We build and run inspection vehicles that follow pipelines on the seabed. Our pilots need to hold a camera and lamps beside the pipe while the vehicle keeps its distance. They need a four-function hydraulic camera boom: slew, lift, pan and tilt. The picture must stay upright as the boom rises. The arm must not fall when power is cut or a hose fails, and nothing should stick out that could snag.

It runs on the vehicle's mineral oil, whose tank follows sea pressure. Four spring-centred valves with flow controls serve the arm. Three block both lines at rest; the fourth vents both to tank. Each port has a 210 bar relief, and a drain line is free. There is no electrical supply. The arm is also worked on deck, in air.

This is a premium product: a lost dive costs more than a better part.

| Need | Target or limit |
|---|---|
| Volume | 30 a year |
| Payload | 12 kg, mass centre up to 100 mm below its seat; held by 19 mm band clamps or one M6 screw |
| Slew axis to pan axis, boom level | at least 1.15 m |
| Mass in air, without payload | 27 kg |
| Slew | 80° right, 25° left |
| Lift | 60° up, 45° down |
| Pan | full turn, 30 N m |
| Tilt | 50° each way |
| Full travel of any axis | within 10 s at 0.5 l/min |
| Camera upright during lift | within 2° |
| Vehicle's list or pitch | 10° |
| Oil | 0.5 to 6 l/min; 140 bar working, 207 bar peak |
| Depth | 6000 m, seawater |
| Vehicle's side face | eight M6 bolts from the vehicle's side, two rows 46 mm apart, at 0, 30, 88 and 145 mm; the deck beneath can take more bolts, on 15 mm stand-offs |
| Room for the fixed end, without hoses | 360 x 150 x 160 mm |

## Design

**What the arm must carry**

The deck is the hard case, since nothing floats there. I allow 7.5 kg for the head and 14 kg for the boom and what runs beside it. About the lift pivot, 1 m from the head's pivots, that is (12 + 7.5 + 14/2) x 9.81 = 260 N m level, and 89 N m at 70° up. If the vehicle pitches 10° the wrong way, the raised figure becomes 130 N m.

About the slew axis the whole arm weighs in at 340 N m, so a 10° list asks for 340 x sin 10° = 59 N m. At 207 bar every cylinder may also stall against something solid, and nothing may bend then.

**Keeping the picture upright with four valves**

A powered wrist would need a fifth valve and would drift. A boom and a lower link of equal length, between two brackets, keep the head upright with no oil at all. Pivots are 1000 mm apart along the arm and 84 mm apart vertically. The link's eyes are milled and reamed after welding, to 0.1 mm. Each of the four pins has 0.06 mm of play in its bushes and as much again in its plates, so the error is at most 0.58/84 rad, or 0.4°, with the boom level. At 70° up the link's lever shrinks to 84 x cos 70° = 29 mm, and the error grows to 1.2°.

The pan axis comes out 162 + 1000 + 126 = 1288 mm from the slew axis.

**Lifting from inside the boom**

A cylinder under the boom would snag and be struck. I put it between the boom's side plates, from a pin at mid-length to two lugs on the link. As the parallelogram shears, the cylinder lengthens. Its effective lever is 66 mm at 50° down, 81 mm level and only 22 mm at 70° up, so the raised end sets the bore.

A 25 mm bore at 140 bar, less a tenth for friction, pushes with 491 x 14 x 0.9 = 6.2 kN: 135 N m raised and about 500 N m level. A 20 mm bore would give 87 N m raised, which fails even on a level deck.

In a stall the piston puts 10.2 kN on the mid-boom pin. Each half carries 5.1 kN over 44 mm, from bush to frame. In a 20 mm pin that is 290 MPa, against 380 MPa proof for cold-drawn 316. A 16 mm pin would see about 560 MPa.

The boom itself is two 4 mm steel truss frames over 19 mm polyethylene sides, which hide cylinder and hoses. Titanium sleeves between the frames take the clamping, and slots let the plastic grow.

**Holding the boom when something fails**

The lift uses the vented valve, so that a dual overcentre valve in the boom closes reliably. It also brakes the descent and relieves warm or struck oil. The short hose from it to the cylinder could still burst, so a hose-burst valve sits in the cylinder's load-side port. Slew, pan and tilt are held by the blocked valves, but only while their hoses are whole, and they may creep.

**Slewing 120° in a flat base**

A rack beside the slew pin would take the room through which the hoses reach the knuckle. A cylinder lying aslant in the base, on a 58.5 mm crank, turns 90° right and 30° left with 102 mm of stroke. Pulling is its weak side: with a 16 mm rod, 290 x 14 x 0.9 = 3.65 kN. At the shortest lever, 27 mm, that is 99 N m against the 59 needed. A 20 mm bore would leave 38 N m.

Both ports are at the rear, where the vehicle's hoses arrive. Oil reaches the rod side through a ring gap between a steel liner and the aluminium barrel, so no pipe runs along the cylinder.

**A full turn of pan, with tilt oil through the middle**

A single vane can't turn 360°, and a hydraulic motor leaks inside and drifts. A round rack with a piston at each end turns a 17-tooth pinion of module 1.5; one turn takes 80 mm. A 20 mm bore gives 3.96 kN x 12.75 mm = 50 N m at the pinion. I allow 12 N m for the swivel's seals.

Tilt hoses outside the head would wind up. So the pan shaft is also the tilt cylinder, fed through two sealed oil galleries. Its rod pushes the cradle's rear pin, while a link holds the front pin. At 60° nose down it pulls with 1.42 kN x 25.6 mm = 36 N m; the payload needs 118 N x 0.132 m = 15.5 N m. Nose up it has 49 N m against 14.6.

The price is a heavily loaded rod. In a nose-up stall the link leans 11° and pushes the rod's eye sideways with 1.3 kN, 103 mm below the lower guide. With the thrust, that makes about 370 MPa in a 16 mm rod of 380 MPa proof.

The tilt oil also pushes the neck off the pan body, with 1001 mm² x 20.7 MPa = 21 kN. Eight M6 screws hold it with 48 kN.

**Making thirty a year**

Thirty arms don't repay moulds or dies. Base, knuckle, brackets and head mount are laser-cut sheet of grade 5 titanium, TIG-welded under argon and painted, with pin holes reamed in line after welding. Steel can't be welded to it, so the weld nuts are machined from titanium too, and the vehicle's bolts go in greased, or they would seize. Pins, rods, liners and end caps are turned 316. Barrels, glands, pistons, pan body, neck, clamp block and cradle are cut from 6061-T6 and anodised, to save mass.

The heavily loaded pivots run in phosphor bronze. The tilt pins run in acetal, bored with an allowance for swelling. The rack is 420 with hardened teeth, and the pinion case-hardened 16MnCr5. Valves, fittings, hoses and seals are bought.

**Seven hoses through two moving pivots**

Slew's two lines end at its cylinder. The other seven (lift, pan and tilt pairs, and the drain) start at bulkheads in the base. They pass through windows in the root's flanges and over a rolled saddle of 30 mm radius. The lift pair ends at the valve in the boom; the other five pass a like saddle and flanges at the tip. A wave between the side plates holds their slack. They are 6 mm outside and bend at 33 mm on the centre line. The camera's own cable has no guides yet and could snag; clips along the boom, and slack for a full turn of pan, are still to be designed.

**Putting it together and taking it apart**

Each gland slides onto its rod from the piston's end, so its seals never pass the spanner flats. The slew cylinder is pinned to the knuckle, and both slide into the base. The link, with lift cylinder and brackets, goes onto the pins of one half of the boom before the second side plate and frame close it. Root and tip are bolted flanges, so the boom or the head comes off with eight M8 bolts, once its hoses are undone. Shims under the slew and lift rods' eyes make the piston the end stop. The hoses' bulkhead ends go into the empty base, before the knuckle; the hoses are led through and tied last.

**Check against the brief**

- Payload 12 kg: to be tested. At 70° up with 10° of pitch the lift has 135 N m against 130 in air, and the masses are estimates. If that fails, the lift must stop lower: at the 60° asked for it has 6.2 kN x 33 mm = 205 N m against 260 x cos 50° = 167 N m.
- Reach: met, 1288 mm against 1150.
- Mass: open. In 316 throughout, the arm would come to about 30.7 kg with its hoses, against 27. So the welded base, knuckle, brackets and head mount, their weld nuts and the boom's sleeves, 9.5 kg in 316, are made of grade 5 titanium, which saves 9.5 x (1 - 4.43/8.0) = 4.2 kg. That makes 26.5 kg and leaves 0.5 kg for oil, error, the guards, covers and clips named below, and the two overcentre valves that slew and tilt still need. Two like the lift's would make it 26.5 + 2 x 0.78 = 28.1 kg. That misses the limit, so the two must weigh under 0.25 kg each, less half of what the rest takes, or mass must come off elsewhere. The first arm must be weighed with its valves, and its sag measured, since titanium bends 1.7 times as far.
- Slew 90°/30°, lift 70°/50°, pan 360°, tilt 60° each way: met, against 80°/25°, 60°/45°, a full turn and 50°.
- Pan torque: 38 N m expected after seal friction; to be tested.
- Travel time: lift is slowest, 68 cm³ at 0.5 l/min, or 8.2 s against 10. Met by volume; cold oil in thin hoses is to be tested.
- Upright within 2°: met, at most 1.2° by play and tolerance.
- List of 10°: met at the slew, 99 N m against 59. Pitch is the payload's case above.
- 207 bar: to be tested. The tilt rod, its lower guide ring and the slew pin have little in hand; if one gives way, rod or pin needs stronger bar, and the guide a wider ring. In 316 the knuckle's flange would have little in hand too, but its titanium has over three times the proof stress.
- Flow up to 6 l/min: met only with the flow controls set. Lowering must stay under 1.1 l/min, or the burst valve shuts at its 2 l/min.
- Holding after power loss: met for the lift, by its overcentre valve: set to 210 bar, it sees 130 N m / 22 mm = 5.9 kN, or 120 bar. The other three may creep as oil leaks past the vehicle's valves; to be tested. After a hose failure, the lift's drop before the burst valve shuts is to be tested. Slew, pan and tilt have no such valve and can swing: missed for slew and tilt. Burst valves like the lift's would not surely hold them. At the 2 l/min that shuts such a valve, the tilt's rod side loses all its 113 mm² x 66 mm = 7.5 cm³ in 0.2 s. A metre of hose takes 4 bar at 0.6 l/min, so 1.5 m keeps the flow below 2 l/min until the load puts 4 x 1.5 x 2/0.6 = 20 bar on the oil. The slew's load makes 59/0.0585 = 1.0 kN, or 21 bar, on a 10° list, and less on a smaller one. Each needs an overcentre valve at its cylinder. The lift's weighs 0.78 kg, too much to add twice, so a smaller one, its place and its hoses must be worked out before release, and so must its closing on lines that the vehicle's valves block. The model has none of this. Pan can go without: on a 10° list the payload turns it with only 118 N x 0.136 m x sin 10° = 2.8 N m, so the camera may drift round but does not fall.
- Nothing to snag: met at the head's five ports for bleeding and gauges, where low plugs stand 4 mm proud; elbows would stand out 20 to 48 mm. Elbows are screwed in only on deck, after the pressure that the blocked valves trap has been let off. Missed at the pan tubes, whose banjos reach 144 mm to either side, 73 mm past the boom's studs: each needs a guard, which isn't in the model. The boom's stud ends stand 13 mm proud and need smooth covers, and the camera's cable needs its clips.
- Depth: the link tube floods and the gear case is full of drained oil; to be tested. There is no anode, so paint and anodising need inspection; whether the aluminium needs one, beside titanium and 316, must be settled before release.
- Mounting: to be tested. Eight weld nuts take the M6 bolts, but their wall is only 3 mm thick, so four posts tapped M8 also tie the base to the deck beneath.
- Room: met as drawn, against 360 x 150 x 160 mm. The fixed end is about 321 mm long over its capped ports, 125 mm wide and 142 mm high over its studs. The overcentre valve that the slew still needs is not in these sizes: it must fit inside the base or in the 360 - 321 = 39 mm left in length.
- Camera fixing: met, with 25 mm slots for the 19 mm bands and a 6.6 mm hole for the M6 screw.
- Cost: not costed.

design.py (build123d, millimetres) builds the pieces and their assembly, and ends with product, the parts list, where each made piece names the folder of its shop programs. Its other words: bodies: what moves as one, the first standing still; joins: how the copies of a body hold; joints: a tree, each at 0 in the pose drawn; loops: pins that close a linkage; couples: gears, screws, belts and cables; cables: drawn only; order: each copy with the way it comes from, and how far; show: about six seconds of the product at work; stands: false if it is held, hung or bolted down; mounted: what a wall, door or bench holds; carries: the load of its use; yearly: how many are made in a year; spec: the ratings, loads, sizes and flows of such a product; drives: what moves each axis; tools: tool points with their payload. Part 1 of 4:

FILE: design.py
"""Four-function hydraulic camera boom for an underwater vehicle: slew, lift, pan and tilt."""

import math

from build123d import *


# ---------------------------------------------------------------- pose and travel
SLEW, LIFT = 56, 69
SLEW_RIGHT, SLEW_LEFT = 90, 30
LIFT_UP, LIFT_DOWN = 70, 50
PAN_SWING, TILT_SWING = 180, 60  # each way

# ---------------------------------------------------------------- shop sizes
SHEET, PLATE = 3, 6
FIT = 0.06  # running play, taken off the shaft
END_PLAY = 0.3  # on each side of an eye or boss in its fork
PIN_FLOAT = 0.2  # between a pin's retainers
WELD_GAP = 0.2
PRESS, PRESS_PLASTIC = 0.05, 0.1  # pressing closes a bush by this much, so its bore is turned open by the same
SWELL = 0.05  # what the tilt's acetal bores lose in water and cold
LEAD = 0.5  # lead-in chamfer
RAMP, RAMP_ANGLE = 0.9, 30  # lead-in for a seal, a side: an O-ring stands 0.5 proud, and meets the slope and no edge
RAMP_L = RAMP / math.tan(math.radians(RAMP_ANGLE))
PITCH = {4: 0.7, 5: 0.8, 6: 1, 8: 1.25, 10: 1.5}  # ISO 261 coarse
FINE = 1  # pitch of the large threads
CLEAR = {4: 4.5, 5: 5.5, 6: 6.6, 8: 9}  # ISO 273
DRILL_POINT = 118
PORT_D, PORT_PITCH, PORT_DRILL = 9.728, 0.907, 8.8  # G1/8 port, ISO 1179
PORT_THREAD, PORT_DEPTH = 9, 10.5
JIC_D, JIC_PITCH = 11.11, 1.27  # 7/16-20 JIC cone, SAE J514
SMALL_JIC_D, SMALL_JIC_PITCH = 7.94, 1.058  # 5/16-24 JIC cone, SAE J514
OIL_WAY = 3.5
CORD, GROOVE_DEPTH, GROOVE_W = 2.5, 2, 3.4  # the static O-rings, 90 Shore, and their groove
GLIDE_DEPTH, GLIDE_W = 2.5, 2.2  # groove of the glide rings on pistons, rack and swivel
GUIDE_T, GUIDE_W = 1.5, 4  # groove of the split guide rings
LAND_GAP = 0.3  # on the diameter: the guide rings bear, and the lands beside them stand clear and keep their anodising

# ---------------------------------------------------------------- pins and bushes
INNER, OUTER = 35, 58  # half widths, inside and outside, of boom and base
FORK = 32  # half width over knuckle, brackets and lug bosses
# Pins, rods and pan shaft are cold-drawn bar, 380 MPa proof. A cylinder that stalls at 207 bar puts 290 MPa on the lift's anchor pin,
# 240 MPa on the boom's root pin, 330 MPa on the link's root pin and on the crank pin, 220 MPa on a tilt pin and 370 MPa on the tilt rod.
PIN_D, TILT_PIN_D = 16, 12
BOOM_PIN_D = 20  # root, tip and lift anchor, between the frames
STUD_D, STUD_L, STUD_RELIEF = 8, 13, 2
PIN_SCREW, CAP_SCREW = 6, 5
BOSS_D, BOSS_BORE = 28, 22
BUSH_FLANGE_T = 1.7
SLEW_BUSH_L, PIVOT_BUSH_L, PIVOT_BUSH_FLANGE = 30, 20, 28
PIVOT_FLANGE_T = INNER - FORK - END_PLAY  # keeps the pin caps 1 mm clear of base and boom when the end play is taken up
EYE_W, WIDE_EYE_W, EYE_BORE = 20, 32, 18  # the wide ones are the link's ends and the lift cylinder's cap
EYE_BUSH_L, EYE_BUSH_FLANGE = 8, 22  # short, so that they load the pin far from its middle
CAP_D, CAP_T, CAP_SPIGOT, CAP_SPIGOT_D = 28, 1.5, 3, 11
CAP_SEAT_D, CAP_SEAT = CAP_SPIGOT_D + PIN_FLOAT, CAP_SPIGOT + PIN_FLOAT  # in the pin's end
EYE_PIN_L = 2 * FORK + PIN_FLOAT
ANCHOR_W, ANCHOR_SPOT, ANCHOR_SPACER_D = 34, 24, 20  # the slew cylinder's cap: its spacers slide in from the side
EYE_ROOM, WIDE_ROOM, ANCHOR_ROOM = (width / 2 + BUSH_FLANGE_T + END_PLAY for width in (EYE_W, WIDE_EYE_W, ANCHOR_W))
PIN_BOSS_D, PIN_BOSS_L, LINK_BOSS_L = 28, FORK - SHEET - EYE_ROOM, FORK - SHEET - WIDE_ROOM
LIFT_BORE, LIFT_SPOT, LIFT_BUSH_FLANGE, LIFT_SPACER_D = 22, 27, 26, 24  # round the lift's anchor pin
WELD_NUT = {6: (11, 5, 8, 0.75), 8: (14, 6.5, 10.5, 0.9)}  # DIN 929: across flats, height, the sheet's hole, height of the collar in it
WELD_HOLE = {d: hole for d, (_, _, hole, _) in WELD_NUT.items()}
LARGE_WASHER, PENNY_WASHER, PLAIN_WASHER = (8.4, 24, 2), (6.4, 25, 1.5), (8.4, 16, 1.6)  # hole, outside, thickness

# ---------------------------------------------------------------- base, about the slew pin
MID_Z = OUTER + STUD_L
NOSE_R, BASE_SIDE, BASE_RAIL, BASE_T, BASE_CORNER = 26, -96, 20, 4, 5
SLEW_ANCHOR = (-254, -30)
POST_D, POST_THREAD, POST_TAP = 14, 8, 16
POST_FAR, POST_NEAR = 11.5, -82
KNEE_X, HEEL_X, TAIL_X = -107, -202, -286
KNEE_R, TAIL_R = 10, 5
POSTS = [(KNEE_X, POST_FAR), (KNEE_X, POST_NEAR), (HEEL_X, POST_FAR), (-275, POST_NEAR)]
BASE_BOSS_D, BASE_BOSS_L = 24, OUTER - INNER - 2 * BASE_T
WALL_HOLES, HOLE_ROW = (-122, -152, -210, -267), 23  # the vehicle's M6 bolts come from outside, into weld nuts
WEB_FRONT, WEB_HOLES = -20, (-36, -66)
BULKHEAD_X, BULKHEAD_Z, BULKHEAD_W, BULKHEAD_HOLE = -169, 33, 22, 8.3  # one bar over the slew cylinder and one under it
BULKHEAD_PITCH, BULKHEAD_FROM_WALL = 23, 21  # one row each: room for a spanner or a socket on every nut
BULKHEAD_YS = [BASE_SIDE + BULKHEAD_FROM_WALL + k * BULKHEAD_PITCH for k in (3, 2, 1, 0)]
OUTER_WINDOW = (TAIL_X + BASE_RAIL, KNEE_X - BASE_RAIL, BASE_SIDE + BASE_RAIL, NOSE_R - BASE_RAIL)  # back, front, near and far edge of the rear window
INNER_WINDOW, INNER_PAD_R = (-262, -117, -88, 14), 10  # the inner plates' is wider, round the fittings

# ---------------------------------------------------------------- knuckle and brackets
SLEW_ASIDE, ROOT_X = 4, 162
CRANK, CRANK_R, KNUCKLE_NOSE_R = (32, -49), 24, 22
FLANGE_W, FLANGE_R, FLANGE_WINDOW, FLANGE_WINDOW_R = 120, 4, (54, 50), 6
BOLT_Y, BOLT_Z = 48, 49
FLANGE_BOLTS = [(y, z) for z in (BOLT_Z, -BOLT_Z, 0) for y in (-BOLT_Y, 0, BOLT_Y) if y or z]
WELDED_BOLTS = FLANGE_BOLTS[6:]  # inside the knuckle's box, where no spanner reaches, they go into weld nuts
PIN_GAP, CHEEK_R, CHEEK_BACK, CHEEK_FOOT = 84, 25, 65, 52
KNUCKLE_FRONT = ROOT_X - CHEEK_BACK - 2 * PLATE
WEB_L, WEB_W, WEB_WINDOW = 38, 2 * (FORK - SHEET), (18, 40)
KNUCKLE_WEBS = (-FLANGE_W / 2, 35)
BRACKET_WEB_L, BRACKET_WEB_WINDOW, BRACKET_WEB_BACK = 20, (8, 40), 16  # it stands back from the flange, for a spanner on the middle bolt
SADDLE_R, SADDLE_T, SADDLE_DROP = 30, 2, 6  # the hoses wind on a saddle round each pivot boss; its centre lies under the pin
SADDLE_WRAP, SADDLE_TURNS = 135, (0, 25)  # degrees: how far it reaches, and where it starts on the flange's side at root and tip

# ---------------------------------------------------------------- boom and link, along and above the pivot line
SPAN, END_R, BACK_H = 1000, 35, 80
FRAME_T = 4  # driven down on the deck at 207 bar, the frames have twice the load in hand before they buckle
SIDE_T = OUTER - INNER - FRAME_T
HIP, SHOULDER, NODE = (95, 38), (202, 62), (383, -25)
LIFT_ANCHOR = (SPAN / 2, 45)
FRAME_INSET, BAR_W, FRAME_CORNER = 1, 15, 2
PAD_R, BACK_PAD_R, ANCHOR_PAD_R = 14, 13, 20
LUGS = [(x, 0) for x in (SHOULDER[0], NODE[0], SPAN - NODE[0], SPAN - SHOULDER[0])]
BACK_BOLTS = [HIP, SHOULDER, (SPAN - SHOULDER[0], SHOULDER[1]), (SPAN - HIP[0], HIP[1])]
STUDS = BACK_BOLTS + LUGS[2:]
BOOM_PINS = [(0, 0), (SPAN, 0), LIFT_ANCHOR]
SPACER_D, STUDDING_L = 24, 2 * (OUTER + STUD_L)
SLEEVE_D, SLEEVE_L = 16, 2 * (OUTER - FRAME_T)  # the studs clamp the frames on titanium sleeves, and no plastic is in their grip
GROWTH = 3  # of the polyethylene at each end, from 20 to 60 C
SIDE_SLOTS = [(place, d + 2 * WELD_GAP) for places, d in ((BOOM_PINS[:2], BOOM_PIN_D), (STUDS, SLEEVE_D)) for place in places]  # with their widths
VALVE_X, VALVE_SIZE, VALVE_SCREW, VALVE_SCREW_GAP = 702, (50, 25, 75), 4, 30
VALVE_PORT_GAP, CARTRIDGE, ADJUSTER = 28, (19, 18), (12, 32)  # room for a spanner; across and length of each
VALVE_H = BACK_H - VALVE_SIZE[2] / 2
VALVE_SCREWS = [(VALVE_X + s * VALVE_SCREW_GAP / 2, VALVE_H) for s in (-1, 1)]
VALVE_PORTS = [s * VALVE_PORT_GAP / 2 for s in (-1, 1)]
LINK_D, LINK_WALL = 25, 3
LINK_BALL_R, LINK_HEEL, LINK_NECK, LINK_SPIGOT = 20, 19, 31, 15  # the wide eyes take what slewing puts into the link sideways
RIB_FROM, RIB_L, RIB_T, RIB_H = 35, 300, 5, 10
LUG_EYE, LUG_R, LUG_FOOT = (125, 35), 15, (100, 175)  # the foot clears the saddle when the boom is up
LUG_SEAT = math.sqrt((LINK_D / 2) ** 2 - EYE_ROOM**2)

# ---------------------------------------------------------------- cylinders, along the rod from the anchor pin
BORE, ROD_D, BARREL_D = 25, 16, 40
SLEW_CLOSED, SLEW_STROKE = 204.5, 102
LIFT_CLOSED, LIFT_STROKE = 317.1, 138.6
BARREL_BORE, BARREL_THREAD, BARREL_SEAL, BARREL_MOUTH, BARREL_TAPPED = 32, 33, 34, 6, 15
LINER_D = 30  # oil reaches the rod side round the liner, which has end play, so that cap and gland tighten on the barrel alone
CAP_BACK, CAP_FRONT, CAP_PORT_X, CAP_WAY_X = 22, 13, 9.5, 12
LIFT_CAP_D, LIFT_CAP_FRONT, LIFT_PORT_X = 44, 16, 13.5  # room for a spanner between its hose ends
LIFT_WAY_D, LIFT_WAY_X, LIFT_WAY_LEAN = 3, 14, 6  # the rod side's way leans, to pass outside the pin and inside the barrel ring
PLUG_THREAD, PLUG_NECK, PLUG_STOP, PLUG_L, PLUG_NECK_D, GLAND_NECK_D = 13, 16, 17.5, 25, 21, 25  # what enters the barrel
BARREL_RING = BARREL_MOUTH - GROOVE_W / 2  # each ring seals beyond its ramp, with a land behind it
PLUG_RING = PLUG_STOP + BARREL_RING
DIMPLE_D, DIMPLE_DEPTH = 10, 6  # deep enough for the slanted oil way to pass under the neck with 2.5 of wall
GLAND_HEAD, GLAND_ROOM_D = 4, 18
ROD_SEAL, WIPER = (22, 4), (22, 3)  # outside, height
WIPER_MOUTH, WIPER_LIP = 18.5, 0.5  # the gland's face is open round the lip, which stands out of it
SEAL_PLAY, WIPER_AT, ROD_SEAL_AT, ROD_GUIDE_AT = 0.5, 1.5, 7, 14.5  # from the gland's face
PISTON_SEAL_AT, PISTON_GUIDE_AT = 4, 9.5  # from the rod's shoulder
HONE_RELIEF = (1, 2)  # at the floor of a blind bore: on the diameter, and its width
SPANNER_HOLE, SPANNER_DEPTH, SPANNER_CIRCLE, PISTON_CIRCLE = 3, 3, 28, 16  # for pin spanners
PISTON_L, ROD_THREAD, ROD_STUD, ROD_RELIEF = 14, 10, 13, 2.5
ROD_FLATS, ROD_FLATS_L = 14, 6  # a spanner holds the rod while its eye is tightened; they never reach the wiper
EYE_R, EYE_NECK = 15, 13
SHIM = (10, 16, 1)  # under each rod eye: chosen in steps of 0.1, so that the piston stops the axis at the end of its range
CAP_FRONTS = (CAP_FRONT, LIFT_CAP_FRONT)  # slew, lift
PISTON_HOMES = [front + PLUG_L + PISTON_L for front in CAP_FRONTS]
SLEW_ROD_L, LIFT_ROD_L = (closed - home - EYE_NECK - SHIM[2] for closed, home in zip((SLEW_CLOSED, LIFT_CLOSED), PISTON_HOMES))

# ---------------------------------------------------------------- head, about the pan axis at the height of the upper tip pin
PAN_X = 126
MOUNT_BACK = CHEEK_BACK + PLATE - PAN_X
MOUNT_FRONT, GUSSET_L, GUSSET_H, GUSSET_CLIP = 39, 38, 72, 12
BODY_W, BODY_CHAMFER, BODY_TOP, BODY_FOOT = 76, 4, FLANGE_W / 2 - PIN_GAP / 2, -66
BODY_SCREW, BODY_SCREW_GAP, BODY_TAP = 6, 60, 15
SIDE_SCREW_R, SCALLOP_W = 32, 12  # the tilt's oil pushes the neck off with 21 kN at 207 bar; its eight screws hold it with 48 kN
HEAD_BORE = 20  # of the pan tubes and the tilt cylinder: no more force than pan shaft and tilt rod bear in a stall
RACK_X, RACK_Z = -16, -19
MODULE, TEETH, SHIFT, PRESSURE_ANGLE, BACKLASH = 1.5, 17, 0.5, 20, 0.1  # the shift thickens the pinion's roots and its rim
PINION_W, PINION_HEX, PINION_HEX_R = 20, 16, 1.5  # a stall at 207 bar is 83 N m, and 190 MPa in the hexagon
PITCH_R = MODULE * TEETH / 2
RACK_PITCH_LINE = -RACK_X - PITCH_R - SHIFT * MODULE
RACK_L, RACK_FLAT, RACK_GAPS, RACK_RING = 133, 112, 21, 4  # at the ends of pan, each seal is still 3 mm inside its honed bore
TUBE_D, TUBE_SPAN, TUBE_FLATS, TUBE_FLATS_L = 32, 230, 28, 10
TUBE_IN, TUBE_PILOT_D, TUBE_PILOT_L, TUBE_THREAD, TUBE_SEAL, TUBE_END_T = 17, 26, 8, 28, 29, 8
TUBE_CORD, TUBE_GROOVE_D, TUBE_GROOVE_W = 1.5, 26.6, 2.4  # this ring only parts the drained case from the sea
TUBE_L, TUBE_SHOULDER = TUBE_SPAN / 2 - TUBE_IN, BODY_W / 2 - TUBE_IN
TUBE_MOUTH, TUBE_TAPPED, TUBE_DRILLED = 4, 14.5, 16
SHAFT_D, SHAFT_TOP, SHAFT_FOOT, SHAFT_NECK_D, SWIVEL_TOP = 35, -31, -169.5, 20, -30  # the swivel's bore stops short of the rack's
SWIVEL_D, SHAFT_GUIDE_Z = SHAFT_D + LAND_GAP, -34  # the guide ring shares the rack's thrust with the top bush
THRUST_T = 1.5  # leaves the shaft 0.5 to lift
CASE_D, CASE_TOP, DECK_Z, WELL_D, COVER_D, COVER_T = 32, -7, 3, 27, 30, 8
PINION_Z = RACK_Z - PINION_W / 2
JOURNAL_D, JOURNAL_SEAT, JOURNAL_BUSH_L, JOURNAL_TOP = 12, 16, 9.5, DECK_Z + BUSH_FLANGE_T
DRAIN_Z, TILT_PORT_Z, TILT_PORT_Y = -3, -44, 12
DRAIN_X, RISER_D, RISER_R, GALLERY_W = 11.5, 3, 23, 4
RISER_X = math.sqrt(RISER_R**2 - TILT_PORT_Y**2)
SWIVEL_SEALS, NECK_SEAL_Z = (TILT_PORT_Z + 5, TILT_PORT_Z - 5), -137
CROSS_HOLE, CROSS_SINK = 2.5, 4  # the shaft's oil holes are countersunk, so that a seal slips over them
SEAT_D, SEAT_DEPTH, SPIGOT_L = 50, 10, 8
NECK_FLANGE, NECK_COLLAR, NECK_CONE, NECK_TAPER, NECK_FOOT = -83, -89, -107, -140, -149
NECK_COLLAR_D, NECK_D, NECK_FOOT_D = 74, 50, 43
NECK_ROOM_D, NECK_ROOM_Z, NECK_BUSH_D, NECK_BUSH_L = 38, -133, 39, 8
TILT_SEAL, TILT_THREAD, TILT_TAPPED, TILT_RUN_OUT = 27, 26, 17, 2.5  # the ring sits at the mouth, so the thread lies in oil and the ring never passes it
TILT_GLAND_D, TILT_GLAND_HEAD, TILT_GLAND_TOP, TILT_NOSE_D, TILT_GLAND_NOSE = 36, 5, -129, 19, 4
TILT_SEAL_AT, TILT_GUIDES = 13.5, (8, 36)  # from the gland's face: the first guide is as near to the eye as it can be
TILT_MOUTH_D = 24  # the gland's pilot: wide enough for the piston's seal to pass the oil holes untouched
TILT_STROKE, TILT_NOSE_UP, TILT_PILOT_D, TILT_PISTON_L, TILT_PISTON_CIRCLE = 66, 31.6, 12, 16, 15
TILT_PISTON_Z = TILT_GLAND_TOP + TILT_NOSE_UP  # with the cradle level
TILT_BORE_END = TILT_GLAND_TOP + TILT_STROKE + TILT_PISTON_L
CLAMP_TOP, CLAMP_H, CLAMP_W, CLAMP_TAIL, CLAMP_NOSE = -150, 25, 45, -43, 47
CLAMP_FOOT, CLAMP_MID = CLAMP_TOP - CLAMP_H, CLAMP_TOP - CLAMP_H / 2
CLAMP_STEP, CLAMP_SLIT, CLAMP_SCREW, CLAMP_SCREW_X, CLAMP_SCREW_GAP = (-19, 13), 1.5, 5, -31, 12
CLAMP_BORE, CLAMP_SEAT = 33, CLAMP_FOOT + TILT_GLAND_HEAD  # the gland's head holds the block against the shaft's shoulder
CLAMP_CONE, CLAMP_RECESS = (SHAFT_D - CLAMP_BORE) / 2, TILT_GLAND_D + 1
DOG_SCREW, DOG_SCREW_L, DOG_D, DOG_L, DOG_SEAT, DOG_Z = 6, 6, 4, 1.5, 1.7, -155  # clocks the block to the shaft, in a blind seat
FORK_X, FORK_W, MILL_R = 23, ROD_D + 2 * END_PLAY, 3.5
HANGER_X, TILT_ARM, TILT_Z, TILT_LINK_D = 34, 38, -239, 15
TILT_EYE_R, TILT_EYE_NECK, TILT_BLEND = 11, 13, 3
TILT_BALL_R = 10.5  # the link's ends: the lower one clears the rod by 0.5 nose up
TILT_LINK_L = math.hypot(TILT_ARM - HANGER_X, CLAMP_MID - TILT_Z)
TILT_BUSH = (15, 15, 20, 1)  # outside, length, flange, its thickness
TILT_PIN_L = CLAMP_W + 2 * TILT_BUSH[3] + PIN_FLOAT
CRADLE_BACK, CRADLE_L, CRADLE_W, CRADLE_TOP, CRADLE_FOOT = -15, 90, 76, 20, -40  # about the rod's pin
CRADLE_MID = CRADLE_BACK + CRADLE_L / 2
BAY, WING_FOOT, CHANNEL_FLOOR, SEAT_ROOF, SEAT_W = (-17, 15), -23, -13, -20, 32
BAND_SLOT, BAND_GAP, BAND_Y, BAND_Z = (25, 6), 44, 28, -30  # for 19 mm band clamps
CAMERA_SCREW, CAMERA_X = 6, TILT_ARM / 2  # between rod and link, where its head is clear of both and a key reaches it

# ---------------------------------------------------------------- fittings and hoses
FITTING_STUD, FITTING_HEX, FITTING_HEX_L, FITTING_BORE, JIC_L = 7.5, 14, 6, 4, 11
DUST_CAP_D, DUST_CAP_L, CAP_HEX_L = 14, 13, 7
PORT_PLUG = (14, 4, 5)  # outside and height of its head, and its key
HOSE_D, HOSE_BORE, FERRULE_D, FERRULE_L = 6, 3.2, 8, 14  # DN3
BURST_HEX, BURST_L = 17, 16  # hose-burst valve
BANJO_D, BANJO_H, BANJO_REACH, BANJO_HEX, PORTED_HEAD = 16, 14, 24, 17, 11
LOCKNUT_T, LOCKNUT_HEX, BULKHEAD_NOSE, SMALL_BORE = 5.6, 14.3, 28, 2  # SAE J514 bulkhead
GROMMET_T = 1.5
BUNDLE_Y, BUNDLE_H, BUNDLE_D, TIE_W, TIE_T = 25.5, 25, 16, 4.8, 1.2  # up to four hoses along each side plate

LOW = (Align.CENTER, Align.CENTER, Align.MIN)
HIGH = (Align.CENTER, Align.CENTER, Align.MAX)
SIDES = (-1, 1)


# ================================================================ sketches and cutters
def tangent(a, b):
    """The outward normal of the line that touches two discs (x, y, r), going anticlockwise from a to b."""
    along = math.atan2(b[1] - a[1], b[0] - a[0])
    return along - math.acos((a[2] - b[2]) / math.dist(a[:2], b[:2]))


def belt(*discs):
    """The outline stretched round discs (x, y, r), given anticlockwise; r = 0 is a sharp corner."""
    rim = lambda disc, angle: (disc[0] + disc[2] * math.cos(angle), disc[1] + disc[2] * math.sin(angle))
    with BuildSketch() as sketch:
        with BuildLine():
            for before, disc, after in zip(discs[-1:] + discs[:-1], discs, discs[1:] + discs[:1]):
                arrive, leave = tangent(before, disc), tangent(disc, after)
                if disc[2]:
                    ThreePointArc(rim(disc, arrive), rim(disc, arrive + (leave - arrive) % math.tau / 2), rim(disc, leave))
                Line(rim(disc, leave), rim(after, leave))
        make_face()
    return sketch.sketch


def corners(builder):
    """The vertices at which the outline of a sketch has a kink."""
    found, edges = [], builder.edges()
    for vertex in builder.vertices():
        ways = [e.tangent_at(end) for e in edges for end in (0, 1) if (e @ end - Vector(vertex)).length < 1e-4]
        if len(ways) == 2 and abs(ways[0].dot(ways[1])) < 0.999:
            found.append(vertex)
    return found


def steps(*lengths):
    """Half section of a turned shape along Z, from lengths (diameter, from, to)."""
    with BuildSketch(Plane.XZ) as sketch:
        for d, start, end in lengths:
            with Locations((0, min(start, end))):
                Rectangle(d / 2, abs(end - start), align=(Align.MIN, Align.MIN))
    return sketch.sketch


def profile(*points):
    """Half section of a turned shape along Z, through points (diameter, z)."""
    with BuildSketch(Plane.XZ) as sketch:
        Polygon(*[(d / 2, z) for d, z in points], align=None)
    return sketch.sketch


def band(inside, outside, middle, width=GROOVE_W):
    """Half section of a groove between two diameters."""
    low, high = middle - width / 2, middle + width / 2
    return profile((inside, low), (outside, low), (outside, high), (inside, high))


def ring_groove(bore, middle):
    """Half section of an O-ring's groove in a shaft that seals in this bore."""
    return band(bore - 2 * GROOVE_DEPTH, bore + 1, middle)


def piston_groove(bore, middle, depth=GLIDE_DEPTH, width=GLIDE_W):
    """Half section of the groove for a glide ring or guide ring that runs in this bore."""
    return band(bore - 2 * depth, bore + 1, middle, width)


def hone_relief(bore, floor):
    """Half section of the run-out for the hone, at the floor of a bore that lies below it."""
    return band(0, bore + HONE_RELIEF[0], floor - HONE_RELIEF[1] / 2, HONE_RELIEF[1])


def rims(builder, *spots):
    """The circular edges round Z at spots (diameter, z)."""
    circles = builder.edges().filter_by(GeomType.CIRCLE)
    return [e for e in circles for d, z in spots if abs(2 * e.radius - d) < 1e-3 and (e.arc_center - Vector(0, 0, z)).length < 1e-3]


def point_of(d):
    return d / 2 / math.tan(math.radians(DRILL_POINT / 2))


def core_of(d):
    """The tap drill of a coarse thread."""
    return round(d - PITCH[d] + 0.01, 1)


def under_tap(d, depth):
    """How deep a blind thread is drilled."""
    return depth + math.ceil(3 * PITCH[d])


def drilled(d, depth):
    """A drilled hole with its point, from the origin down."""
    with BuildPart() as hole:
        revolve(profile((0, 0), (0, -depth - point_of(d)), (d, -depth), (d, 0)), Axis.Z)
    return hole.part


def tapped(d, depth):
    """A blind tapped hole, from the origin down."""
    with BuildPart() as hole:
        Cylinder(d / 2, depth, align=HIGH)
        add(drilled(core_of(d), under_tap(d, depth)))
    return hole.part


def lead_in(d):
    """The chamfer at the mouth of a hole that runs from the origin down."""
    with BuildPart() as mouth:
        revolve(profile((0, -LEAD), (d, -LEAD), (d + 2 * LEAD, 0), (0, 0)), Axis.Z)
    return mouth.part


def ramp(bore, mouth, way):
    """Half section of the lead-in for a seal, in a bore that runs up (1) or down (-1) from z = mouth."""
    return profile((0, mouth), (bore + 2 * RAMP, mouth), (bore, mouth + way * RAMP_L), (0, mouth + way * RAMP_L))


def port():
    """A G1/8 port to ISO 1179, from the origin down."""
    with BuildPart() as hole:
        revolve(steps((PORT_D, 0, -PORT_THREAD), (PORT_DRILL, 0, -PORT_DEPTH)), Axis.Z)
    return hole.part


def facing(origin, way, x_dir=None):
    """A place at origin whose Z points that way."""
    return Plane(origin=origin, x_dir=x_dir, z_dir=way).location


def ends_of(length):
    """The two end faces of a piece that is centred on Z."""
    return [facing((0, 0, s * length / 2), (0, 0, s)) for s in SIDES]


def outward(x, half, z):
    """The two places at y = -half and y = +half, with Z pointing away from the middle."""
    return [facing((x, s * half, z), (0, s, 0), (1, 0, 0)) for s in SIDES]


def hexagon(across, plane=Plane.XY):
    with BuildSketch(plane) as sketch:
        RegularPolygon(across / 2, 6, major_radius=False)
    return sketch.sketch


def sleeve(bore, outside, length):
    """A plain bush or spacer with lead-ins, standing on z = 0."""
    with BuildPart() as part:
        Cylinder(outside / 2, length, align=LOW)
        Hole(bore / 2)
        chamfer(part.edges().filter_by(GeomType.CIRCLE), min(LEAD, (outside - bore) / 10))
    return part.part


def flanged_bush(bore, outside, length, flange, thickness=BUSH_FLANGE_T):
    """The flange's underside is z = 0; the body goes down."""
    with BuildPart() as bush:
        revolve(steps((outside, -length, 0), (flange, 0, thickness)), Axis.Z)
        Hole(bore / 2)
        chamfer(rims(bush, (outside, -length), (bore, thickness)), LEAD)
    return bush.part


# ================================================================ base: TIG-welded titanium, painted
def windowed_base_plate(rear_window, pad_r):
    nose, knee = (0, 0, NOSE_R), (KNEE_X, BASE_SIDE + KNEE_R, KNEE_R)
    rail, slant, (back, front, near, far) = NOSE_R - BASE_RAIL, tangent(knee, nose), rear_window
    inside_slant = lambda x: (x, (rail - x * math.cos(slant)) / math.sin(slant))
    with BuildSketch() as windows:
        Polygon((0, rail), (KNEE_X + BASE_RAIL, rail), inside_slant(KNEE_X + BASE_RAIL), inside_slant(0), align=None)
        Polygon((front, far), (HEEL_X, far), (SLEW_ANCHOR[0] - rail, SLEW_ANCHOR[1]), (back, near), (front, near), align=None)
        with Locations((0, 0), SLEW_ANCHOR):
            Circle(NOSE_R, mode=Mode.SUBTRACT)
        with Locations(POSTS[2]):
            Circle(pad_r, mode=Mode.SUBTRACT)
        fillet(corners(windows), BASE_CORNER)
    with BuildPart() as plate:
        extrude(belt(nose, (HEEL_X, POST_FAR, NOSE_R - POST_FAR), (*SLEW_ANCHOR, NOSE_R), (TAIL_X, BASE_SIDE + TAIL_R, TAIL_R), knee), BASE_T)
        extrude(windows.sketch, BASE_T, mode=Mode.SUBTRACT)
        with Locations((0, 0), SLEW_ANCHOR):
            Hole(PIN_D / 2)
        with Locations(*POSTS):
            Hole((POST_D + WELD_GAP) / 2)
    return plate.part


def make_base_plate():
    return windowed_base_plate(OUTER_WINDOW, POST_D)


def make_inner_plate():
    with BuildPart() as plate:
        add(windowed_base_plate(INNER_WINDOW, INNER_PAD_R))
        with Locations(((HEEL_X + WEB_FRONT) / 2, NOSE_R)):  # the web is let into its edge
            Box(WEB_FRONT - HEEL_X + 2 * WELD_GAP, 2 * SHEET, BASE_T, align=LOW, mode=Mode.SUBTRACT)
    return plate.part


def side_wall(back, front, half, holes, d):
    with BuildPart() as wall:
        with BuildSketch():
            with Locations(((back + front) / 2, 0)):
                Rectangle(front - back, 2 * half)
            with Locations(*[(x, s * HOLE_ROW) for x in holes for s in SIDES]):
                Circle(d / 2, mode=Mode.SUBTRACT)
        extrude(amount=SHEET)
    return wall.part


def make_base_wall():
    return side_wall(TAIL_X, KNEE_X, OUTER, WALL_HOLES, WELD_HOLE[6])


def make_base_web():  # closes the far side from the bottom plate to the top one
    return side_wall(HEEL_X, WEB_FRONT, OUTER - BASE_T, WEB_HOLES, CLEAR[6])


def make_bulkhead():  # from wall to web, for the ends of four hoses; it stands up through an inner plate's window
    low, web, (*_, near, far) = BULKHEAD_Z - BULKHEAD_W / 2, NOSE_R - SHEET, INNER_WINDOW
    with BuildPart() as bar:
        with BuildSketch():
            for start, end, high in ((BASE_SIDE, web, INNER), (near + WELD_GAP, far - WELD_GAP, low + BULKHEAD_W)):
                with Locations((start, low)):
                    Rectangle(end - start, high - low, align=Align.MIN)
        extrude(amount=SHEET)
        with Locations(*[(y, BULKHEAD_Z) for y in BULKHEAD_YS]):
            Hole(BULKHEAD_HOLE / 2)
    return bar.part


def make_base_post():
    with BuildPart() as post:
        Cylinder(POST_D / 2, 2 * OUTER)
        chamfer(post.edges().filter_by(GeomType.CIRCLE), LEAD)
        with Locations(*ends_of(2 * OUTER)):
            add(tapped(POST_THREAD, POST_TAP), mode=Mode.SUBTRACT)
    return post.part


def make_base_boss():
    return sleeve(PIN_D, BASE_BOSS_D, BASE_BOSS_L)


# ================================================================ knuckle, brackets and head mount: TIG-welded titanium, painted
def flange_window(grown=0):
    with BuildSketch() as sketch:
        RectangleRounded(*[side + 2 * grown for side in FLANGE_WINDOW], FLANGE_WINDOW_R + grown)
    return sketch.sketch


def make_flange():
    with BuildPart() as flange:
        with BuildSketch():
            RectangleRounded(FLANGE_W, FLANGE_W, FLANGE_R)
            add(flange_window(), mode=Mode.SUBTRACT)  # way for the hoses
            with Locations(*FLANGE_BOLTS):
                Circle(CLEAR[STUD_D] / 2, mode=Mode.SUBTRACT)
        extrude(amount=PLATE)
    return flange.part


def make_knuckle_flange():
    with BuildPart() as flange:
        add(make_flange())
        with Locations(*WELDED_BOLTS):  # for the weld nuts' collars
            Hole(WELD_HOLE[STUD_D] / 2)
    return flange.part


def make_knuckle_plate():
    foot = [(KNUCKLE_FRONT, s * FLANGE_W / 2 - SLEW_ASIDE, 0) for s in SIDES]
    with BuildPart() as plate:
        extrude(belt(*foot, (0, 0, KNUCKLE_NOSE_R), (*CRANK, CRANK_R)), SHEET)
        Hole((BOSS_D + WELD_GAP) / 2)
        with Locations(CRANK):
            Hole(PIN_D / 2)
    return plate.part


CHEEK_DISCS = [(-CHEEK_BACK, -CHEEK_FOOT, 0), (0, -PIN_GAP / 2, CHEEK_R), (0, PIN_GAP / 2, CHEEK_R), (-CHEEK_BACK, CHEEK_FOOT, 0)]


def make_cheek():
    with BuildPart() as cheek:
        extrude(belt(*CHEEK_DISCS), SHEET)
        with Locations((0, PIN_GAP / 2)):
            Hole((BOSS_D + WELD_GAP) / 2)
        with Locations((0, -PIN_GAP / 2)):
            Hole(PIN_D / 2)
    return cheek.part


def windowed_plate(length, width, window):
    with BuildPart() as plate:
        with BuildSketch():
            with Locations((length / 2, 0)):
                Rectangle(length, width)
                RectangleRounded(*window, SHEET / 2, mode=Mode.SUBTRACT)
        extrude(amount=SHEET)
    return plate.part


def make_web():
    return windowed_plate(WEB_L, WEB_W, WEB_WINDOW)


def make_bracket_web():  # lies on the edges of both cheeks, half a sheet in from their faces for the weld
    return windowed_plate(BRACKET_WEB_L, 2 * FORK - SHEET, BRACKET_WEB_WINDOW)


def make_pivot_boss():
    return sleeve(BOSS_BORE, BOSS_D, 2 * FORK)


def make_pin_boss():
    return sleeve(PIN_D, PIN_BOSS_D, PIN_BOSS_L)


def make_link_boss():
    return sleeve(PIN_D, PIN_BOSS_D, LINK_BOSS_L)


SADDLE_W = 2 * (FORK - SHEET)


def make_hose_saddle():  # rolled about Y, from its edge at x = -SADDLE_R over the top
    with BuildPart() as saddle:
        with BuildSketch():
            with Locations((SADDLE_T / 2 - SADDLE_R, 0)):
                Rectangle(SADDLE_T, SADDLE_W)
        revolve(axis=Axis.Y, revolution_arc=SADDLE_WRAP)
    return saddle.part


BODY_SCREWS = [(x * BODY_SCREW_GAP / 2, y * BODY_SCREW_GAP / 2) for x in SIDES for y in SIDES]


def make_mount_plate():
    half = FLANGE_W / 2
    with BuildPart() as plate:
        extrude(belt((MOUNT_BACK, -half, 0), (MOUNT_FRONT - FLANGE_R, FLANGE_R - half, FLANGE_R), (MOUNT_FRONT - FLANGE_R, half - FLANGE_R, FLANGE_R), (MOUNT_BACK, half, 0)), PLATE)
        with Locations(*BODY_SCREWS):
            Hole(CLEAR[BODY_SCREW] / 2)
    return plate.part


def make_gusset():
    with BuildPart() as gusset:
        with BuildSketch():
            Polygon((PLATE, 0), (0, -GUSSET_CLIP), (0, -GUSSET_H), (PLATE, -GUSSET_H), (GUSSET_L, 0), align=None)
        extrude(amount=SHEET)
    return gusset.part


# ================================================================ boom and lower link
def boom_outline(inset):
    crest = BACK_H - SHOULDER[1] - inset
    return belt((0, 0, END_R - inset), (SPAN, 0, END_R - inset), (*BACK_BOLTS[2], crest), (*SHOULDER, crest))


def make_truss_frame():  # the same end for end, so that one part serves both sides
    zigzag = [SHOULDER, NODE, LIFT_ANCHOR, (SPAN - NODE[0], NODE[1]), BACK_BOLTS[2]]
    with BuildSketch() as windows:
        add(boom_outline(FRAME_INSET + BAR_W))
        with Locations(*BOOM_PINS[:2]):
            Circle(END_R - FRAME_INSET, mode=Mode.SUBTRACT)
        with Locations(*BACK_BOLTS):
            Circle(BACK_PAD_R, mode=Mode.SUBTRACT)
        with Locations(LIFT_ANCHOR):
            Circle(ANCHOR_PAD_R, mode=Mode.SUBTRACT)
        for x, h in LUGS:
            add(belt((x, h, PAD_R), (x, -END_R, PAD_R)), mode=Mode.SUBTRACT)
        for start, end in zip(zigzag, zigzag[1:]):
            add(belt((*start, BAR_W / 2), (*end, BAR_W / 2)), mode=Mode.SUBTRACT)
        fillet(corners(windows), FRAME_CORNER)
    with BuildPart() as frame:
        extrude(boom_outline(FRAME_INSET), FRAME_T)
        extrude(windows.sketch, FRAME_T, mode=Mode.SUBTRACT)
        with Locations(*BOOM_PINS):
            Hole(PIN_D / 2)
        with Locations(*BACK_BOLTS, *LUGS):
            Hole(CLEAR[STUD_D] / 2)
    return frame.part


def make_side_plate():
    with BuildPart() as plate:
        extrude(boom_outline(0), SIDE_T)
        with Locations(LIFT_ANCHOR):
            Hole(BOOM_PIN_D / 2 + WELD_GAP)
        with BuildSketch():  # the pins bear in the frames, and the plastic grows from its middle
            for place, width in SIDE_SLOTS:
                with Locations(place):
                    SlotOverall(width + 2 * GROWTH, width)
        extrude(amount=SIDE_T, mode=Mode.SUBTRACT)
        with Locations(*VALVE_SCREWS):
            Hole(CLEAR[VALVE_SCREW] / 2)
    return plate.part


def make_stud_sleeve():
    return sleeve(CLEAR[STUD_D], SLEEVE_D, SLEEVE_L)


def make_boom_spacer():  # keeps the side plates out against the frames
    return sleeve(SLEEVE_D + WELD_GAP, SPACER_D, 2 * INNER)


def make_anchor_spacer():
    return sleeve(PIN_D + WELD_GAP, ANCHOR_SPACER_D, INNER - ANCHOR_ROOM)


def make_lift_spacer():
    return sleeve(BOOM_PIN_D + WELD_GAP, LIFT_SPACER_D, INNER - WIDE_ROOM)


def make_link_tube():
    with BuildPart() as tube:
        Cylinder(LINK_D / 2, SPAN - 2 * LINK_NECK, align=LOW)
        Hole(LINK_D / 2 - LINK_WALL)
        with Locations(facing((0, 0, SPAN / 2 - LINK_NECK), (1, 0, 0))):
            Hole(OIL_WAY / 2)  # lets the sea in, so that the tube holds no air
    return tube.part


def make_link_end():  # cheeks and eye are cut on the welded link, so that its centres match the boom's
    spigot = LINK_D - 2 * LINK_WALL - WELD_GAP
    with BuildPart() as end:
        Sphere(LINK_BALL_R)
        split(bisect_by=Plane.XY.offset(-LINK_HEEL))
        revolve(steps((LINK_D, 0, LINK_NECK), (spigot, LINK_NECK, LINK_NECK + LINK_SPIGOT)), Axis.Z)
        chamfer(rims(end, (spigot, LINK_NECK + LINK_SPIGOT)), LEAD)
        add(eye_cut(WIDE_EYE_W, EYE_BORE, LINK_BALL_R), mode=Mode.SUBTRACT)
    return end.part


def make_link_rib():
    with BuildPart() as rib:
        Box(RIB_L, RIB_T, RIB_H, align=(Align.MIN, Align.CENTER, Align.CENTER))
    return rib.part


def make_link_lug():
    with BuildPart() as lug:
        extrude(belt(*[(x, LUG_SEAT, 0) for x in LUG_FOOT], (*LUG_EYE, LUG_R)), SHEET)
        with Locations(LUG_EYE):
            Hole(PIN_D / 2)
    return lug.part


def make_lug_boss():  # a pin boss in the link's own steel, which can't be welded to titanium
    return make_pin_boss()


# ================================================================ pins and bushes
def relief_of(d, pitch):
    """The diameter of the undercut behind a male thread."""
    return round(d - 1.4 * pitch, 1)


def studded_pin(half):
    """A pin with an M8 stud beyond each of its shoulders at z = -half and +half."""
    tip = OUTER + STUD_L
    with BuildPart() as pin:
        revolve(steps((PIN_D - FIT, -half, half), (STUD_D, -tip, tip)), Axis.Z)
        for s in SIDES:
            revolve(band(relief_of(STUD_D, PITCH[STUD_D]), PIN_D, s * (half + STUD_RELIEF / 2), STUD_RELIEF), Axis.Z, mode=Mode.SUBTRACT)
        chamfer(rims(pin, *[(PIN_D - FIT, s * half) for s in SIDES]), LEAD)
        chamfer(rims(pin, *[(STUD_D, s * tip) for s in SIDES]), 2 * LEAD)
    return pin.part


def make_anchor_pin():  # the slew cylinder's
    return studded_pin(OUTER)


SPIGOT_END = OUTER - END_PLAY


def make_pivot_pin():  # its spigots are short of the frames' faces, so that the nuts clamp the frames on its shoulders
    with BuildPart() as pin:
        add(studded_pin(SPIGOT_END))
        Cylinder((BOOM_PIN_D - FIT) / 2, SLEEVE_L)
        chamfer(rims(pin, *[(BOOM_PIN_D - FIT, s * SLEEVE_L / 2) for s in SIDES]), LEAD)
    return pin.part


PIN_TAP = {"slew": 17, "eye": 17, "tilt": 13}  # depth of the thread in each end


def tapped_pin(d, length, screw, depth):
    with BuildPart() as pin:
        Cylinder((d - FIT) / 2, length)
        chamfer(pin.edges().filter_by(GeomType.CIRCLE), LEAD)
        with Locations(*ends_of(length)):
            add(tapped(screw, depth), mode=Mode.SUBTRACT)
    return pin.part


def make_slew_pin():
    return tapped_pin(PIN_D, 2 * OUTER, PIN_SCREW, PIN_TAP["slew"])


def make_eye_pin():  # it bears in the plates as well as in their bosses
    with BuildPart() as pin:
        add(tapped_pin(PIN_D, EYE_PIN_L, CAP_SCREW, PIN_TAP["eye"]))
        with Locations(*ends_of(EYE_PIN_L)):
            Cylinder(CAP_SEAT_D / 2, CAP_SEAT, align=HIGH, mode=Mode.SUBTRACT)
    return pin.part


def make_tilt_pin():
    return tapped_pin(TILT_PIN_D, TILT_PIN_L, PIN_SCREW, PIN_TAP["tilt"])


SINK_D = 2.24 * CAP_SCREW  # ISO 10642


def make_pin_cap():  # flat enough to pass under the boom's sides; its screw centres it, and it bears nothing
    with BuildPart() as cap:
        revolve(steps((CAP_SPIGOT_D, 0, CAP_SPIGOT), (CAP_D, CAP_SPIGOT, CAP_SPIGOT + CAP_T)), Axis.Z)
        chamfer(rims(cap, (CAP_SPIGOT_D, 0), (CAP_D, CAP_SPIGOT + CAP_T)), LEAD)
        with Locations((0, 0, CAP_SPIGOT + CAP_T)):
            CounterSinkHole(CLEAR[CAP_SCREW] / 2, SINK_D / 2, counter_sink_angle=90)
    return cap.part


def make_pivot_bush():  # bronze, since a stall puts 13 kN on the root's pair
    return flanged_bush(BOOM_PIN_D + PRESS, BOSS_BORE + PRESS, PIVOT_BUSH_L, PIVOT_BUSH_FLANGE, PIVOT_FLANGE_T)


def make_slew_bush():  # bronze, since the arm's whole moment puts 28 MPa on its edge
    return flanged_bush(PIN_D + PRESS, BOSS_BORE + PRESS, SLEW_BUSH_L, PIVOT_BUSH_FLANGE, PIVOT_FLANGE_T)


def make_eye_bush():
    return flanged_bush(PIN_D + PRESS, EYE_BORE + PRESS, EYE_BUSH_L, EYE_BUSH_FLANGE)


def make_lift_bush():
    return flanged_bush(BOOM_PIN_D + PRESS, LIFT_BORE + PRESS, EYE_BUSH_L, LIFT_BUSH_FLANGE)


def make_shaft_bush():  # the pan shaft's top bearing
    return flanged_bush(JOURNAL_D + PRESS, JOURNAL_SEAT + PRESS, JOURNAL_BUSH_L, EYE_BUSH_FLANGE)


def make_tilt_bush():  # acetal runs wet on the pins, and hardly swells
    outside, length, flange, thickness = TILT_BUSH
    return flanged_bush(TILT_PIN_D + PRESS_PLASTIC + SWELL, outside + PRESS_PLASTIC, length - thickness, flange, thickness)


# ================================================================ slew and lift cylinders
def barrel_plug(head, d, neck):
    """What end cap and gland share: a head below z = 0, and above it the seal, thread, oil neck and the liner's spigot."""
    with BuildPart() as plug:
        revolve(steps((d, -head, 0), (BARREL_SEAL - FIT, 0, BARREL_MOUTH), (BARREL_THREAD, BARREL_MOUTH, PLUG_THREAD), (neck, PLUG_THREAD, PLUG_NECK), (LINER_D, PLUG_NECK, PLUG_STOP), (BORE - FIT, PLUG_STOP, PLUG_L)), Axis.Z)
        revolve(ring_groove(BARREL_SEAL, BARREL_RING), Axis.Z, mode=Mode.SUBTRACT)
        chamfer(rims(plug, (BORE - FIT, PLUG_L), (BARREL_THREAD, PLUG_THREAD)), LEAD)
        chamfer(rims(plug, (d, -head)), 2 * LEAD)
    return plug.part


def cap_ways(front, d, x, lean=0):
    """An end cap's drillings as (start, way, diameter, depth). Two meet and lead behind the piston; the third leads round the liner."""
    floor, slant, lean = PORT_DEPTH - CAP_BACK, math.radians(90 - DRILL_POINT / 2), math.radians(lean)  # the slant is square to the dimple's flank
    flank = (DIMPLE_D / 4, 0, front + PLUG_L - DIMPLE_DEPTH - point_of(DIMPLE_D) / 2)
    reach = round((x - flank[0]) / math.sin(slant))
    return [((x, 0, floor), (0, 0, 1), d, round(flank[2] - reach * math.cos(slant) - floor)),
            (flank, (math.sin(slant), 0, -math.cos(slant)), d, reach),
            ((floor * math.tan(lean) - x, 0, floor), (math.sin(lean), 0, math.cos(lean)), d, front + PLUG_THREAD + LEAD - floor)]


SLEW_WAYS, LIFT_WAYS = cap_ways(CAP_FRONT, OIL_WAY, CAP_WAY_X), cap_ways(LIFT_CAP_FRONT, LIFT_WAY_D, LIFT_WAY_X, LIFT_WAY_LEAN)


def end_cap(d, front, width, bore, spot_face, port_x, ways):
    with BuildPart() as cap:
        with Locations((0, 0, front)):
            add(barrel_plug(CAP_BACK + front, d, PLUG_NECK_D))
        revolve(ring_groove(BORE, front + PLUG_RING), Axis.Z, mode=Mode.SUBTRACT)  # the liner's ring parts the two sides of the piston
        with Locations(*outward(0, width / 2, 0)):
            Cylinder(spot_face / 2, d, align=LOW, mode=Mode.SUBTRACT)
            add(lead_in(bore), mode=Mode.SUBTRACT)
        with Locations(Plane.XZ):
            Hole(bore / 2)
        with Locations(*[facing((s * port_x, 0, -CAP_BACK), (0, 0, -1)) for s in SIDES]):
            add(port(), mode=Mode.SUBTRACT)
        with Locations((0, 0, front + PLUG_L)):
            add(drilled(DIMPLE_D, DIMPLE_DEPTH), mode=Mode.SUBTRACT)
        for start, along, drill, depth in ways:
            with Locations(facing(Vector(start) - Vector(along), -Vector(along))):
                add(drilled(drill, depth + 1), mode=Mode.SUBTRACT)
    return cap.part


def make_end_cap():
    return end_cap(BARREL_D, CAP_FRONT, ANCHOR_W, EYE_BORE, ANCHOR_SPOT, CAP_PORT_X, SLEW_WAYS)


def make_lift_cap():
    return end_cap(LIFT_CAP_D, LIFT_CAP_FRONT, WIDE_EYE_W, LIFT_BORE, LIFT_SPOT, LIFT_PORT_X, LIFT_WAYS)


GLAND_BORE = ROD_D + LAND_GAP


def gland_grooves(seal, guides):
    """For wiper, rod seal and guide rings, as (diameter, from, to) from the gland's face."""
    seals = [(d, at, at + h + SEAL_PLAY) for (d, h), at in ((WIPER, WIPER_AT), (ROD_SEAL, seal))]
    return seals + [(ROD_D + 2 * GUIDE_T, at - GUIDE_W / 2, at + GUIDE_W / 2) for at in guides]


GLAND_GROOVES, TILT_GROOVES = gland_grooves(ROD_SEAL_AT, [ROD_GUIDE_AT]), gland_grooves(TILT_SEAL_AT, TILT_GUIDES)

def rod_way(length, grooves):
    """The bore of a gland from its outer face on z = 0 upward, with its grooves and two spanner holes."""
    with BuildPart() as way:
        revolve(steps((GLAND_BORE, 0, length), (WIPER_MOUTH, 0, WIPER_AT), *grooves), Axis.Z)
        with Locations(*[facing((0, s * SPANNER_CIRCLE / 2, 0), (0, 0, -1)) for s in SIDES]):
            add(drilled(SPANNER_HOLE, SPANNER_DEPTH))
    return way.part


def make_gland():
    with BuildPart() as gland:
        add(barrel_plug(GLAND_HEAD, BARREL_D, GLAND_NECK_D))  # its plain spigot centres the liner, and is the piston's stop
        with Locations((0, 0, -GLAND_HEAD)):
            add(rod_way(GLAND_HEAD + PLUG_L, GLAND_GROOVES), mode=Mode.SUBTRACT)
        revolve(steps((GLAND_ROOM_D, PLUG_THREAD + LEAD, PLUG_L)), Axis.Z, mode=Mode.SUBTRACT)
        with Locations(facing((0, 0, (PLUG_THREAD + PLUG_NECK) / 2), (1, 0, 0))):
            Hole(CROSS_HOLE / 2)  # oil from round the liner to the rod side
    return gland.part


def barrel(stroke):
    length = stroke + PISTON_L + 2 * PLUG_L
    with BuildPart() as tube:
        Cylinder(BARREL_D / 2, length, align=LOW)
        Hole(BARREL_BORE / 2)
        for end, way in ((0, 1), (length, -1)):
            revolve(steps((BARREL_SEAL, end, end + way * BARREL_MOUTH), (BARREL_THREAD, end, end + way * BARREL_TAPPED)), Axis.Z, mode=Mode.SUBTRACT)
            revolve(ramp(BARREL_SEAL, end, way), Axis.Z, mode=Mode.SUBTRACT)
    return tube.part


def make_slew_barrel():
    return barrel(SLEW_STROKE)


def make_lift_barrel():
    return barrel(LIFT_STROKE)


def liner(stroke):
    length = stroke + PISTON_L + 2 * (PLUG_L - PLUG_STOP - END_PLAY)
    with BuildPart() as tube:
        Cylinder(LINER_D / 2, length, align=LOW)
        Hole(BORE / 2)
        for end, way in ((0, 1), (length, -1)):
            revolve(ramp(BORE, end, way), Axis.Z, mode=Mode.SUBTRACT)
    return tube.part


def make_slew_liner():
    return liner(SLEW_STROKE)


def make_lift_liner():
    return liner(LIFT_STROKE)


def ringed_piston(bore, length, circle):  # the rod's shoulder meets z = 0
    with BuildPart() as piston:
        Cylinder((bore - LAND_GAP) / 2, length, align=HIGH)
        chamfer(piston.edges().filter_by(GeomType.CIRCLE), LEAD)
        revolve(piston_groove(bore, -PISTON_SEAL_AT), Axis.Z, mode=Mode.SUBTRACT)
        revolve(piston_groove(bore, -PISTON_GUIDE_AT, GUIDE_T, GUIDE_W), Axis.Z, mode=Mode.SUBTRACT)
        Hole(ROD_THREAD / 2)
        with Locations(*[facing((0, s * circle / 2, -length), (0, 0, -1)) for s in SIDES]):
            add(drilled(SPANNER_HOLE, SPANNER_DEPTH), mode=Mode.SUBTRACT)
    return piston.part


def make_piston():
    return ringed_piston(BORE, PISTON_L, PISTON_CIRCLE)


def make_tilt_piston():
    return ringed_piston(HEAD_BORE, TILT_PISTON_L, TILT_PISTON_CIRCLE)


def rod_stud():
    """The M10 stud of a rod or eye, from its shoulder on z = 0 down."""
    with BuildPart() as stud:
        revolve(steps((relief_of(ROD_THREAD, PITCH[ROD_THREAD]), -ROD_RELIEF, 0), (ROD_THREAD, -ROD_STUD, -ROD_RELIEF)), Axis.Z)
        chamfer(rims(stud, (ROD_THREAD, -ROD_STUD)), 2 * LEAD)
    return stud.part


ROD_TAP = ROD_STUD + 3


def piston_rod(length):
    """A stud for the piston below z = 0, where the gland's seals go on over a ramp; a thread and flats for the eye."""
    d = ROD_D - FIT
    with BuildPart() as rod:
        revolve(profile((0, 0), (d - 2 * RAMP, 0), (d, RAMP_L), (d, length - LEAD), (d - 2 * LEAD, length), (0, length)), Axis.Z)
        add(rod_stud())
        with Locations((0, 0, length)):
            add(tapped(ROD_THREAD, ROD_TAP), mode=Mode.SUBTRACT)
        with Locations(*outward(0, ROD_FLATS / 2, length)):
            Box(ROD_D, 2 * ROD_FLATS_L, ROD_D, align=LOW, mode=Mode.SUBTRACT)
    return rod.part


def make_slew_rod():
    return piston_rod(SLEW_ROD_L)


def make_lift_rod():
    return piston_rod(LIFT_ROD_L)


def eye_cut(width, bore, radius):
    """What makes an eye of a ball at the origin: two cheeks and a bore along Y."""
    with BuildPart() as cut:
        with Locations(*outward(0, width / 2, 0)):
            Box(2 * radius, 2 * radius, radius, align=LOW)
            add(lead_in(bore))
        with Locations(Plane.XZ):
            Cylinder(bore / 2, width)
    return cut.part


def ball_eye(radius, neck_d, neck, width, bore):
    with BuildPart() as eye:
        Sphere(radius)
        Cylinder(neck_d / 2, neck, align=HIGH)
        split(bisect_by=Plane.XY.offset(-neck))
        with Locations((0, 0, -neck)):
            add(rod_stud())
        add(eye_cut(width, bore, radius), mode=Mode.SUBTRACT)
    return eye.part


def make_rod_eye():
    return ball_eye(EYE_R, ROD_D, EYE_NECK, EYE_W, EYE_BORE)


# ================================================================ pan and tilt head
def body_square(z):
    with BuildSketch(Plane.XY.offset(z)) as sketch:
        Rectangle(BODY_W, BODY_W)
        chamfer(sketch.vertices(), BODY_CHAMFER)
    return sketch.sketch


SWIVEL_GROOVE_D = SHAFT_D + 2 * GLIDE_DEPTH
BODY_GROOVES = [(SHAFT_D + 2 * GUIDE_T, SHAFT_GUIDE_Z, GUIDE_W), *[(SWIVEL_GROOVE_D, z, GLIDE_W) for z in SWIVEL_SEALS], (SWIVEL_GROOVE_D, TILT_PORT_Z, GALLERY_W)]  # diameter, middle, width
TILT_PORTS = [(-TILT_PORT_Y, TILT_PORT_Z, TILT_PORT_Y + 1), (TILT_PORT_Y, TILT_PORT_Z, RISER_X)]  # across, z, and how near to the middle the oil way reaches
BODY_PORTS = {  # the front ones are for bleeding and gauges; the hoses go to the back, where the drain meets the floor of the gear case
    (1, 0, 0): [(0, DRAIN_Z, DRAIN_X), *TILT_PORTS],
    (-1, 0, 0): [*TILT_PORTS, (0, PINION_Z, DRAIN_X)],
}
SIDE_SCREWS = [(x * SIDE_SCREW_R, y * SIDE_SCREW_R) for x, y in ((1, 0), (0, 1), (-1, 0), (0, -1))]
NECK_SCREWS = BODY_SCREWS + SIDE_SCREWS


def on_body(face, across, z):
    """A place on the side of the pan body that looks this way."""
    return facing(Vector(face) * BODY_W / 2 + ((0, across, z) if face[0] else (across, 0, z)), face, (0, 0, 1))
